**Background**
Solar cell makers coat silicon wafers with silicon nitride in horizontal tube furnaces, using a plasma. They need a wafer boat: the rack that carries the wafers into the tube and is itself the pair of plasma electrodes. A robot loads and unloads it. We are a graphite machine shop that also presses and fires plain ceramic pieces.

**Goals**
- At least 195 square wafers a run, 156 x 156 mm, 0.18 to 0.2 mm thick.
- Facing electrode surfaces 11 ± 0.1 mm apart, as the furnace's process is set.
- At least 5 mm of open gap and 1 megohm (cold) between the two polarities.
- Factory cost of about 3,000 euros at 500 boats a year.

**Constraints**
- No more than 1,350 mm long, 310 mm wide and 260 mm high; empty mass up to 12 kg.
- Boat support: four standing points, with a clear span of 148.5 +0.1/-0.9 mm between the inner faces of the legs, measured cold. The loader's fork needs 40 mm free under the electrodes.
- Power: 8 kW at 40 kHz through two 8 mm plugs at one end. Each needs a hole 25 mm deep and bears on a 90 degree cone, 15 mm at the mouth. The upper plug is on the boat's centreline; the lower is 82 mm below it and 13.25 mm to the right, seen from the plug end. The pair floats to follow the boat's height.
- 20 to 480 °C at about 2 mbar in silane, ammonia and plasma; bake-out at 500 °C.
- No metal near the wafers.
- Every 80 to 100 runs the film is stripped in 15 to 25% hydrofluoric acid. Whatever the acid attacks must come off first.
- We cannot cut threads in fired ceramic. Boats are assembled by hand.

The designer's answer:

## What the boat has to bear

A wafer weighs 156 x 156 x 0.2 mm x 2.33 g/cm³ = 11 g, so wafer loads are small. A full boat of 10.3 kg plus 2.4 kg of wafers weighs about 125 N. The harder cases are clamping brittle material, a 460 K temperature rise, and keeping two polarities apart while each carries the full current.

## Fitting the wafers into the tube

1. **Wafers stand on edge, on both faces of upright plates.** On flat shelves only the upper face holds a wafer. The 220 mm above the fork gives 16 shelf gaps at 13.25 mm, 1,350 mm gives eight places, and 310 mm is too narrow for two rows: 128 wafers. Upright plates use both sides of each gap.

2. **Six bays of 175 mm and 19 plates.** A seventh bay makes the boat 1,375 mm long. With six bays, 195 wafers need 17 gaps. I take 18, because an odd number of plates puts both outer plates in the same polarity and one outer plate design serves both sides. That gives 18 x 2 x 6 = 216 wafers. Five bays would need 21 plates and 301 mm of width, leaving about 4 mm a side instead of 18.

## Feeding alternate plates

3. **Tabs at two heights.** Ten plates have tabs at the upper level and nine at the lower. Blocks between the tabs form a row for each polarity at each end. Blocks in the upper and lower rows are offset by one plate pitch, so the plugs' 13.25 mm offset sets the pitch. Less the 11 mm gap, the plates are 2.25 mm thick. The upper tabs' top edge is 124 mm above the plates' lower edge, and each socket lies 21 mm in from its row's outer edge: 124 - 2 x 21 = 82 mm apart.

4. **Clamped blocks, not a slotted bar.** A slot must be wider than the tab to go on, so its contact is left to chance. A plain block of 24.25 x 40 x 30 mm bears on about 1,090 mm² of flat tab. The blocks stand 27 mm beyond the body ends of the opposite plates.

5. **Two M8 rods through each row.** The inner one is graphite, carries current and grows with the row. The outer one is alumina and is tightened harder: 0.5 N m against 0.3. With F = T/(0.2d) they clamp with about 310 and 190 N.

6. **Two slit blocks in each row.** At the worst mismatch of 0.6 µm/m K, an alumina rod outgrows the 240.75 mm row by 0.07 mm. The slit blocks spring back to follow it.

## Holding a wafer without a clamp

7. **Three grooved pins per wafer.** The bottom pin stands 60 mm to one side of the wafer's middle, so weight turns the wafer 3 degrees until its side edges meet a high pin and a low pin. Between the side pins' heads an upright wafer has 2.4 mm of room. Each pocket lies 2 mm off the middle of its bay, and the wafer still clears the upper spacers, by 0.5 mm when upright, or 0.3 mm if rod and spacer sit towards it with all their play.

8. **Separate pins, for cost.** Stops milled in one with the plate need stock 6.5 mm thick, of which 4.25 mm becomes dust, and a worn stop scraps the plate. Pins allow thin sliced sheet and can be pushed out and replaced.

9. **Windows in the 17 inner plates.** Each 140 mm window leaves 8 mm of land under the wafer's rim and removes about 79 g. Without the 102 windows the boat would weigh 18 kg. The wafers on the two faces cover each other's backs. The outer plates stay closed, since an open window there would expose the wafer's back to the tube.

## Keeping the polarities apart when hot

10. **Alumina tie rods and spacers.** Fourteen M6 rods carry 252 spacers, each 11 mm long. Only alumina touches both polarities. The pin heads come closest, with 11 - 2 x 2.125 = 6.75 mm between them.

11. **Graphite matched to alumina.** I specify a purified, fine-grain grade with an expansion of 7.6 µm/m K, beside alumina's 7.4 to 8.2. Common graphite at 4.5 would let the alumina row rods outgrow their rows by 0.3 to 0.4 mm. If the bought rods and our spacers expand alike, only the 42.75 mm of graphite in the tie stack matters: 460 x 0.6 x 10⁻⁶ x 42.75 = 0.012 mm. The elastic squeeze at 250 N is about 0.03 mm (estimate), so such a stack stays tight. At opposite ends of alumina's range, though, the rods would outgrow the spacers by 460 x 0.8 x 10⁻⁶ x 198 = 0.07 mm and the stack would go slack. Rods and spacers must therefore be matched in expansion before release.

## Standing in the furnace

12. **Four feet in the lower rows.** Their inner faces are 148.3 mm apart and their soles are 46 mm below the plates. If the boat rocked onto two feet and only the four tabs beside them carried it, each would take 31 N, at most 42 mm from its root: 1,300 N mm / 337 mm³ = 3.9 MPa, against a tensile strength of 38 MPa.

## Making 500 a year

- **Plates:** graphite sheet, sliced and ground to one thickness, routed dry on a vacuum table. This asks for round inside corners. Pin holes are reamed.
- **Pins:** turned from bar in one chucking, with the press seat ground. Neck width equals blade width.
- **Blocks and feet:** sawn blanks, milled and drilled, contact faces ground parallel.
- **Conducting rods:** turned graphite, threaded only 15 mm at each end.
- **Nuts:** milled graphite, 14 mm across flats, with thicker walls than steel nuts.
- **Spacers:** plain alumina sleeves, pressed and fired, ends ground to length. The 6.2 mm bore leaves only 0.2 mm over the rod. Common firing scatter of 2% takes 0.12 mm of it, before bow and ovality, so the bore must be widened before the press tools are made, within the wafers' clearance.
- **Bought:** 18 threaded alumina studs, since we cannot thread them: 14 M6 x 260, two M8 x 265 and two M8 x 240.

## Order of assembly

1. Press 18 pins into each plate.
2. Pass the tie rods and the four long row rods through one outer plate. Jam two nuts on each tie rod.
3. Add two angled blocks, 14 spacers and a low-tab plate. Pass the four short rods through its tabs and fit this side's row and cap nuts.
4. Continue with blocks, spacers and plates, high and low tabs in turn. Feet go in the lower rows, sockets at the plug end, the second outer plate last.
5. Fit the nuts on the free side. Square the boat on a flat table, snug the nuts from the middle outward, then lock those that have a second nut.
6. Check gaps, foot span and insulation.

## Check against the brief

- Wafers, at least 195: met, 216.
- Gap 11 ± 0.1 mm: to be tested. The spacers are ground to 11, but plate flatness between rods is unproven.
- Open gap, at least 5 mm: met, 6.75 mm.
- Insulation, 1 megohm: to be tested on each boat.
- Size 1,350 x 310 x 260 mm: met, 1,200 x 275 x 231 mm.
- Mass up to 12 kg: met, 10.3 kg.
- Foot span 147.6 to 148.6 mm: 148.3 as drawn. Block and plate errors add up here, so to be tested on each boat.
- Fork room, 40 mm: met, 46 mm.
- Plugs: positions, depth and cones met. The 8.6 mm bores allow for the 0.3 mm that the 82 mm spacing grows. Contact on both cones when hot, and the current at 8 kW, are to be tested.
- Heat, gas and bake-out: to be tested. Graphite burns slowly in air above about 475 °C, so the boat must cool below that before unloading.
- No metal: met.
- Acid cleaning: met. All alumina comes off once the nuts are undone and the stack is taken apart.
- Cost, about 3,000 euros: not costed. Machining times and bought parts have to be added up first. Sliced sheet with separate pins, one outer plate for both sides and plain spacers serve it.

Trade-offs I accept:
- Alumina threads crack at the root if overtightened, so the nuts get only 0.3 to 0.5 N m.
- When hot, an alumina row rod keeps perhaps 85 of its 310 N (estimate, to be tested), and the graphite rod beside it gains load.
- Graphite rubbed onto a spacer shorts the polarities and must be washed off at each rebuild.
- Wafers should slide home up to a friction of about 0.4 (estimate, to be tested). A rougher pin or edge could leave one hanging.

design.py (build123d, millimetres) builds the pieces and their assembly, and ends with product, the parts list, where each made piece names the folder of its shop programs. Its other words: joins: how the copies of a body hold; order: each copy with the way it comes from, and how far; part_of: the larger machine; carries: the load of its use; yearly: how many are made in a year; spec: the ratings, loads, sizes and flows of such a product.

FILE: design.py
"""PECVD graphite wafer boat: 19 electrode plates carry 216 square wafers of 156 mm."""
from math import cos, pi, radians, tan

from build123d import *


# Stack
PLATES, PLATE_T, GAP = 19, 2.25, 11
PITCH = PLATE_T + GAP
STACK = PLATES * PITCH - GAP
LOW_STACK = STACK - 2 * PITCH
NEAR, FAR = ENDS = (-1, 1)
LEFT, RIGHT = SIDES = (-1, 1)

# Plates: x along the boat, y up from the lower edge
PLATE_L, PLATE_H, CORNER_R = 1200, 185, 5
BAYS, BAY, TIE_EDGE = 6, 175, 8
HIGH_TAB_TOP, TAB_R = 124, 25
TIE_HOLE, ROW_HOLE = 6.2, 8.2
BODY_L = BAYS * BAY + 2 * TIE_EDGE
TIE_PLACES = [((i - BAYS / 2) * BAY, y) for y in (PLATE_H - TIE_EDGE, TIE_EDGE) for i in range(BAYS + 1)]

# Pockets, each for a square solar wafer 156 x 156 x 0.2 that leans against three pins
WAFER, WAFER_Y, LEAN = 156, 95, 3
WINDOW, WINDOW_R = 140, 15
RECESS, VENT_D, VENT_CIRCLE, VENTS = 0.3, 2, 60, 3  # closed pockets of the outer plates
SET_BACK = 2
POCKETS = [Pos((i - (BAYS - 1) / 2) * BAY - SET_BACK, WAFER_Y) * Rot(Z=-LEAN) for i in range(BAYS)]

# Wafer pins, pressed in on a stepped anvil that centres them in the plate
PIN_HOLE, PIN_TIGHT, PIN_L, PIN_LEAD = 6, 0.025, 6.5, 0.15  # a seat ground to h6 in a hole reamed to H7, tight at both limits
NECK_D, NECK_W, SEAT, HEAD_D, HEAD_ANGLE = 3.2, 0.5, 0.35, 4.8, 30
PIN_HIGH, PIN_LOW, PIN_ASIDE = 25, 55, 60  # from the middle of the wafer, which slides home up to a friction of 0.4
PIN_D = PIN_HOLE + PIN_TIGHT
PIN_BODY = PLATE_T - 2 * (NECK_W - SEAT)
CONE_L = (HEAD_D - NECK_D) / 2 / tan(radians(HEAD_ANGLE))
PIN_OUT = (WAFER + NECK_D) / 2
PIN_PLACES = [pocket * Pos(pin) for pocket in POCKETS for pin in ((PIN_OUT, PIN_HIGH), (-PIN_OUT, -PIN_LOW), (-PIN_ASIDE, -PIN_OUT))]

# Blocks: x across the boat, y along it, z from the face next to the rods
BLOCK_W, BLOCK_L, BLOCK_H, BEVEL = 2 * PITCH - PLATE_T, 40, 30, 12
ROW_SPACING, ROW_EDGE = 20, 9
SLIT_W, SLIT_DEPTH, RELIEF_D = 1, 19, 4.2
# Places in pitches from the middle: even ones in the upper rows, odd ones in the lower
END_PLACE, FOOT_PLACE, SLIT_PLACES = PLATES // 2 - 1, 5, (3, 4)
SOCKET_PLACES = (0, -1)  # at the far end
ROW_Y = (PLATE_L - BLOCK_L) / 2
INNER, OUTER = ROW_Y - ROW_SPACING / 2, ROW_Y + ROW_SPACING / 2
# Sockets for the furnace's two 8 mm plug electrodes, which bear on the cones; the play takes up pitch error and hot growth
PLUG_D, PLUG_PLAY, SOCKET_DEPTH, SOCKET_MOUTH, SOCKET_Z = 8, 0.6, 25, 15, 21
SOCKET_D = PLUG_D + PLUG_PLAY
# Feet for the furnace's boat support: span 148.5 +0.1/-0.9 between the legs
FOOT_SPAN, LEG_W, LEG_R = 148.3, 14, 18
LEG_H, SOLE_W, TOE_H, LEG_DROP = 46, 5, 7, 0.5
LEG_IN = FOOT_SPAN / 2 - FOOT_PLACE * PITCH

# Rods, spacers and nuts; threads ISO metric M6 x 1 and M8 x 1.25; tie nuts are jammed in pairs with thin spanners
# Nuts are tightened to 0.3 N m, those on the alumina row rods to 0.5 N m
TIE_D, TIE_PITCH, ROW_D, ROW_PITCH = 6, 1, 8, 1.25
TIE_L, LONG_L, SHORT_L, ROD_CHAMFER = 260, 265, 240, 0.8
CONDUCTOR_OUT, THREAD_L = 12, 15
SPACER_D = 10
SPACER_BORE = 6.2
NUT_AF, NUT_CHAMFER, TIE_NUT_H, ROW_NUT_H, CAP_H = 14, 1, 4.5, 6, 11
CAP_DEPTH, CAP_THREAD, CAP_VENT = 9.8, 7.9, 2
NUT_CORNER = NUT_AF / 2 / cos(radians(30))
STUDS = {"Tie rod": (TIE_D, TIE_PITCH, TIE_L), "Long row rod": (ROW_D, ROW_PITCH, LONG_L), "Short row rod": (ROW_D, ROW_PITCH, SHORT_L)}
RODS = {**STUDS, "Long conducting rod": (ROW_D, ROW_PITCH, STACK + 2 * CONDUCTOR_OUT),
        "Short conducting rod": (ROW_D, ROW_PITCH, LOW_STACK + 2 * CONDUCTOR_OUT)}
NUTS = {"Tie nut": (TIE_D, TIE_PITCH, TIE_NUT_H), "Row nut": (ROW_D, ROW_PITCH, ROW_NUT_H), "Cap nut": (ROW_D, ROW_PITCH, CAP_THREAD)}
STANDING = (Align.CENTER, Align.CENTER, Align.MIN)


def plate(tab_top, tab_h, rod_y, windows=True):
    with BuildPart() as part:
        with BuildSketch() as outline:
            with Locations((0, PLATE_H / 2)):
                RectangleRounded(BODY_L, PLATE_H, CORNER_R)
            with Locations((0, tab_top)):
                Rectangle(PLATE_L, tab_h, align=(Align.CENTER, Align.MAX))
            at_tabs = outline.vertices().filter_by_position(Axis.Y, tab_top - tab_h - 1, tab_top + 1)
            fillet([v for v in at_tabs if abs(v.X) < BODY_L / 2 + 1], TAB_R)
        extrude(amount=PLATE_T)
        for z, depth in [(0, PLATE_T)] if windows else [(0, RECESS), (PLATE_T, -RECESS)]:
            with BuildSketch(Plane.XY.offset(z)), Locations(POCKETS):
                RectangleRounded(WINDOW, WINDOW, WINDOW_R)
            extrude(amount=depth, mode=Mode.SUBTRACT)
        with Locations(TIE_PLACES):
            Hole(TIE_HOLE / 2)
        with Locations([(x, rod_y) for x in (-OUTER, -INNER, INNER, OUTER)]):
            Hole(ROW_HOLE / 2)
        with Locations(PIN_PLACES):
            Hole(PIN_HOLE / 2)
        if not windows:
            with Locations(POCKETS), PolarLocations(VENT_CIRCLE / 2, VENTS):
                Hole(VENT_D / 2)
    return part.part


def make_outer_plate():
    return plate(HIGH_TAB_TOP, BLOCK_H - BEVEL, HIGH_TAB_TOP - ROW_EDGE, windows=False)


def make_high_tab_plate():
    return plate(HIGH_TAB_TOP, BLOCK_H, HIGH_TAB_TOP - ROW_EDGE)


def make_low_tab_plate():
    return plate(BLOCK_H, BLOCK_H, ROW_EDGE)


def make_wafer_pin():
    """A body that is pressed into the plate, and on each side a neck for the wafer's edge and a coned head."""
    body, neck = PIN_BODY / 2, PIN_BODY / 2 + NECK_W
    with BuildPart() as part:
        with BuildSketch(Plane.XZ):
            Polygon((0, 0), (PIN_D / 2, 0), (PIN_D / 2, body - PIN_LEAD), (PIN_D / 2 - PIN_LEAD, body), (NECK_D / 2, body),
                    (NECK_D / 2, neck), (HEAD_D / 2, neck + CONE_L), (HEAD_D / 2, PIN_L / 2), (0, PIN_L / 2), align=None)
        revolve(axis=Axis.Z)
        mirror(about=Plane.XY)
    return part.part


def rod_holes():
    with Locations(Plane.YZ * Pos(0, ROW_EDGE)), GridLocations(ROW_SPACING, 0, 2, 1):
        Hole(ROW_HOLE / 2)


def make_standard_block():
    with BuildPart() as part:
        Box(BLOCK_W, BLOCK_L, BLOCK_H, align=STANDING)
        rod_holes()
    return part.part


def make_expansion_block():
    """The slit lets the row give a little when it is clamped and when it is hot."""
    with BuildPart() as part:
        add(make_standard_block())
        with BuildSketch(Plane.XZ), Locations((0, SLIT_DEPTH)):
            Rectangle(SLIT_W, SLIT_DEPTH, align=(Align.CENTER, Align.MAX))
            Circle(RELIEF_D / 2)
        extrude(amount=BLOCK_L / 2, both=True, mode=Mode.SUBTRACT)
    return part.part


def make_angled_block():
    with BuildPart() as part:
        add(make_standard_block())
        chamfer(part.edges().filter_by(Axis.Y).group_by(Axis.Z)[-1].sort_by(Axis.X)[-1], BEVEL)
    return part.part


def make_foot_block():
    side, leg_out = BLOCK_W / 2, LEG_IN + LEG_W
    with BuildPart() as part:
        with BuildSketch(Plane.XZ) as profile:
            Polygon((-side, 0), (LEG_IN, 0), (LEG_IN, -LEG_H), (LEG_IN + SOLE_W, -LEG_H), (leg_out, TOE_H - LEG_H),
                    (leg_out, -LEG_DROP), (side, -LEG_DROP), (side, BLOCK_H), (-side, BLOCK_H), align=None)
            fillet(profile.vertices().sort_by_distance((LEG_IN, 0))[0], LEG_R)
        extrude(amount=BLOCK_L / 2, both=True)
        rod_holes()
    return part.part


def make_socket_block():  # one feeds each set of plates
    with BuildPart() as part:
        add(make_standard_block())
        with Locations(Plane(origin=(0, BLOCK_L / 2, SOCKET_Z), z_dir=(0, 1, 0))):
            CounterSinkHole(SOCKET_D / 2, SOCKET_MOUTH / 2, SOCKET_DEPTH, 90)
    return part.part


def rod(name):
    d, _, length = RODS[name]
    with BuildPart() as part:
        Cylinder(d / 2, length)
        chamfer(part.edges().filter_by(GeomType.CIRCLE), ROD_CHAMFER)
    return part.part


def make_tie_rod():
    return rod("Tie rod")


def make_long_row_rod():
    return rod("Long row rod")


def make_short_row_rod():
    return rod("Short row rod")


def make_long_conducting_rod():
    return rod("Long conducting rod")


def make_short_conducting_rod():
    return rod("Short conducting rod")


def make_spacer():
    with BuildPart() as part:
        Cylinder(SPACER_D / 2, GAP)
        Hole(SPACER_BORE / 2)
    return part.part


def nut(d, height, depth):
    """A hexagon that bears on z = 0, its corners chamfered at both ends."""
    with BuildPart() as part:
        Cylinder(NUT_CORNER, height, align=STANDING)
        chamfer(part.edges().filter_by(GeomType.CIRCLE), NUT_CHAMFER)
        with BuildSketch():
            RegularPolygon(NUT_CORNER, 6)
        extrude(amount=height, mode=Mode.INTERSECT)
        Cylinder(d / 2, depth, align=STANDING, mode=Mode.SUBTRACT)
    return part.part


def make_tie_nut():
    return nut(TIE_D, TIE_NUT_H, TIE_NUT_H)


def make_row_nut():
    return nut(ROW_D, ROW_NUT_H, ROW_NUT_H)


def make_cap_nut():
    """The vent lets the room behind the rod pump down and drain."""
    with BuildPart() as part:
        add(nut(ROW_D, CAP_H, CAP_DEPTH))
        Hole(CAP_VENT / 2)
    return part.part


def across(x, y, z, way=1):
    """A piece's z across the boat and its x along it; z is counted from the plates' lower edge."""
    return Plane(origin=(x, y, LEG_H + z), x_dir=(0, 1, 0), z_dir=(way, 0, 0)).location


def in_row(place, end, turned=False):
    """A block stands upright in a lower row, and upside down in an upper one."""
    at = Pos(place * PITCH, end * ROW_Y, LEG_H) * Rot(Z=180 * turned)
    return at if place % 2 else at * Pos(Z=HIGH_TAB_TOP) * Rot(Y=180)


def block_at(place, end):
    if end == FAR and place in SOCKET_PLACES:
        return "Socket block"
    if abs(place) in SLIT_PLACES:
        return "Expansion block"
    return {END_PLACE: "Angled block", FOOT_PLACE: "Foot block"}.get(abs(place), "Standard block")


BLOCKS = {name: [(place, end) for end in ENDS for place in range(-END_PLACE, END_PLACE + 1) if block_at(place, end) == name]
          for name in ("Standard block", "Expansion block", "Angled block", "Foot block", "Socket block")}
PLATE_X = [(i - PLATES // 2) * PITCH for i in range(PLATES)]
LOW_PLATES, HIGH_PLATES = range(1, PLATES, 2), range(2, PLATES - 1, 2)
UPPER_ROWS = [(end, HIGH_TAB_TOP - ROW_EDGE, STACK / 2) for end in ENDS]
LOWER_ROWS = [(end, ROW_EDGE, LOW_STACK / 2) for end in ENDS]
ROWS = UPPER_ROWS + LOWER_ROWS

if __name__ == "__main__":
    outer, high, low, pin, spacer = make_outer_plate(), make_high_tab_plate(), make_low_tab_plate(), make_wafer_pin(), make_spacer()
    standard, expansion, angled, foot = make_standard_block(), make_expansion_block(), make_angled_block(), make_foot_block()
    tie_rod, tie_nut, row_nut, cap_nut = make_tie_rod(), make_tie_nut(), make_row_nut(), make_cap_nut()
    plates, flats_aside = [across(x - PLATE_T / 2, 0, 0) for x in PLATE_X], Rot(Z=30)
    assembly = Compound(children=[
        *[plates[i] * outer for i in (0, -1)],  # Outer plate
        *[plates[i] * high for i in HIGH_PLATES],  # High tab plate
        *[plates[i] * low for i in LOW_PLATES],  # Low tab plate
        *[across(x, 0, 0) * place * pin for x in PLATE_X for place in PIN_PLACES],  # Wafer pin
        *[across(x + PITCH / 2, y, z) * spacer for x in PLATE_X[:-1] for y, z in TIE_PLACES],  # Spacer
        *[across(0, y, z) * tie_rod for y, z in TIE_PLACES],  # Tie rod
        *[across(s * (STACK / 2 + k * TIE_NUT_H), y, z, s) * tie_nut for s in SIDES for k in (0, 1) for y, z in TIE_PLACES],  # Tie nut
        *[in_row(p, end) * standard for p, end in BLOCKS["Standard block"]],  # Standard block
        *[in_row(p, end) * expansion for p, end in BLOCKS["Expansion block"]],  # Expansion block
        *[in_row(p, end, p > 0) * angled for p, end in BLOCKS["Angled block"]],  # Angled block
        *[in_row(p, end, p < 0) * foot for p, end in BLOCKS["Foot block"]],  # Foot block
        *[in_row(p, end) * make_socket_block() for p, end in BLOCKS["Socket block"]],  # Socket block
        *[across(0, end * INNER, z) * make_long_conducting_rod() for end, z, _ in UPPER_ROWS],  # Long conducting rod
        *[across(0, end * INNER, z) * make_short_conducting_rod() for end, z, _ in LOWER_ROWS],  # Short conducting rod
        *[across(0, end * OUTER, z) * make_long_row_rod() for end, z, _ in UPPER_ROWS],  # Long row rod
        *[across(0, end * OUTER, z) * make_short_row_rod() for end, z, _ in LOWER_ROWS],  # Short row rod
        *[across(s * x, end * y, z, s) * flats_aside * row_nut for s in SIDES for y in (INNER, OUTER) for end, z, x in ROWS],  # Row nut
        *[across(-x - ROW_NUT_H, end * OUTER, z, LEFT) * flats_aside * row_nut for end, z, x in UPPER_ROWS],  # Row nut
        *[across(s * (x + ROW_NUT_H), end * INNER, z, s) * flats_aside * cap_nut for s in SIDES for end, z, x in ROWS],  # Cap nut
    ])


def copies(name, first, last):
    return [f"{name}-{n}" for n in range(first, last + 1)]


def put(names, way, travel):
    return {"put": names, "from": way, "travel": travel}


def thread(male, d, pitch, start, end):
    return {"male": male, "d": d, "pitch": pitch, "from": [0, 0, start], "to": [0, 0, end]}


GRAPHITE = ["Outer plate", "High tab plate", "Low tab plate", "Wafer pin", *BLOCKS, "Long conducting rod", "Short conducting rod", *NUTS]
# The graphite is a purified, fine-grain isostatic grade of 38 MPa in tension that expands by 7.6 um/m K, not the common 4.5
MATERIALS = [(GRAPHITE, "graphite", "graphite"), (["Spacer"], "ceramic Al2O3", "white ceramic")]
PIECES = {name: {"folder": name.lower().replace(" ", "_"), "material": material, "finish": finish} for names, material, finish in MATERIALS for name in names}
# The insulating rods are alumina studs with diamond-ground threads, as ceramic makers sell them for such boats
ALUMINA_G_MM3 = 0.0038
for name, (d, pitch, length) in STUDS.items():
    PIECES[name] = {"bought": f"alumina stud M{d} x {length}, threaded {THREAD_L} at both ends", "material": "ceramic Al2O3", "finish": "white ceramic",
                    "grams": round(ALUMINA_G_MM3 * pi * d * d / 4 * length)}
for name, (d, pitch, length) in RODS.items():
    PIECES[name]["threads"] = [thread(True, d, pitch, s * length / 2, s * (length / 2 - THREAD_L)) for s in SIDES]
for name, (d, pitch, depth) in NUTS.items():
    PIECES[name]["threads"] = [thread(False, d, pitch, 0, depth)]

NAMES = {0: "Outer plate-1", PLATES - 1: "Outer plate-2",
         **{i: f"High tab plate-{n}" for n, i in enumerate(HIGH_PLATES, 1)}, **{i: f"Low tab plate-{n}" for n, i in enumerate(LOW_PLATES, 1)}}
TIES, PINS = len(TIE_PLACES), len(PIN_PLACES)
FROM_LEFT, FROM_RIGHT, CLEAR = [LEFT, 0, 0], [RIGHT, 0, 0], STACK + 40
pins = [copies("Wafer pin", i * PINS + 1, (i + 1) * PINS) for i in range(PLATES)]
tie_nuts = [copies("Tie nut", k * TIES + 1, (k + 1) * TIES) for k in range(4)]
long_rods, short_rods = (copies(f"{size} conducting rod", 1, 2) + copies(f"{size} row rod", 1, 2) for size in ("Long", "Short"))

# The rods stand in the first two plates and guide the blocks, spacers and plates that follow
order = [{"group": f"plate {i + 1}", "steps": [{"put": [NAMES[i]]}, put(pins[i], FROM_RIGHT, 10)]} for i in range(PLATES)]
order += [{"put": ["@plate 1"]}, put(copies("Tie rod", 1, TIES) + long_rods, FROM_LEFT, CLEAR), put(tie_nuts[0], FROM_LEFT, 15), put(tie_nuts[1], FROM_LEFT, 15)]
for i in range(1, PLATES):
    blocks = [f"{name}-{n}" for name, places in BLOCKS.items() for n, (place, _) in enumerate(places, 1) if place == i - PLATES // 2]
    order += [put(names, FROM_RIGHT, CLEAR - (i - 1) * PITCH) for names in (blocks + copies("Spacer", (i - 1) * TIES + 1, i * TIES), [f"@plate {i + 1}"])]
    if i == LOW_PLATES[0]:
        order += [put(short_rods, FROM_LEFT, CLEAR), put(copies("Row nut", 1, 8), FROM_LEFT, 15),
                  put(copies("Row nut", 17, 18) + copies("Cap nut", 1, 4), FROM_LEFT, 15)]
order += [put(tie_nuts[2] + copies("Row nut", 9, 16), FROM_RIGHT, 15), put(tie_nuts[3] + copies("Cap nut", 5, 8), FROM_RIGHT, 15)]

product = {
    "name": "PECVD graphite wafer boat",
    "yearly": 500,
    "part_of": "tube PECVD furnace",
    "pieces": PIECES,
    "joins": [[pin, NAMES[i], "press"] for i in range(PLATES) for pin in pins[i]],
    "order": order,  # the nuts are screwed on, not pushed
    "carries": [{"on": list(NAMES.values()), "newtons": 25}],  # 216 wafers, which stand on the plates' pins
    "spec": {
        "size": [PLATE_L, STACK + 2 * (ROW_NUT_H + CAP_H), LEG_H + PLATE_H], "grams": 10300,
        "wafer": WAFER, "mbar": 2, "range_c": [20, 480], "bake_c": 500,
        "watts": 8000,  # RF power that passes through the boat into the plasma, not heat of its own
        # Every copy is wetted; HF is the cleaning bath, before which the alumina is taken out
        "wetted": [f"{name}-1" for name in PIECES], "meets": ["SiH4", "NH3", "NH3 plasma", "HF"],
        "mates": [*[[NAMES[i], "square solar wafer 156 on three pins", [PLATE_X[i] + PLATE_T / 2, BAY / 2 - SET_BACK, LEG_H + WAFER_Y], [1, 0, 0]] for i in (0, 1, 2)],
                  *[[f"Socket block-{n}", f"furnace plug electrode {PLUG_D}", [round(v, 2) for v in (in_row(*at) * Pos(0, BLOCK_L / 2, SOCKET_Z)).position], [0, 1, 0]]
                    for n, at in enumerate(BLOCKS["Socket block"], 1)],
                  *[[foot, "furnace boat support, span 148.5"] for foot in copies("Foot block", 1, 4)]],
    },
}
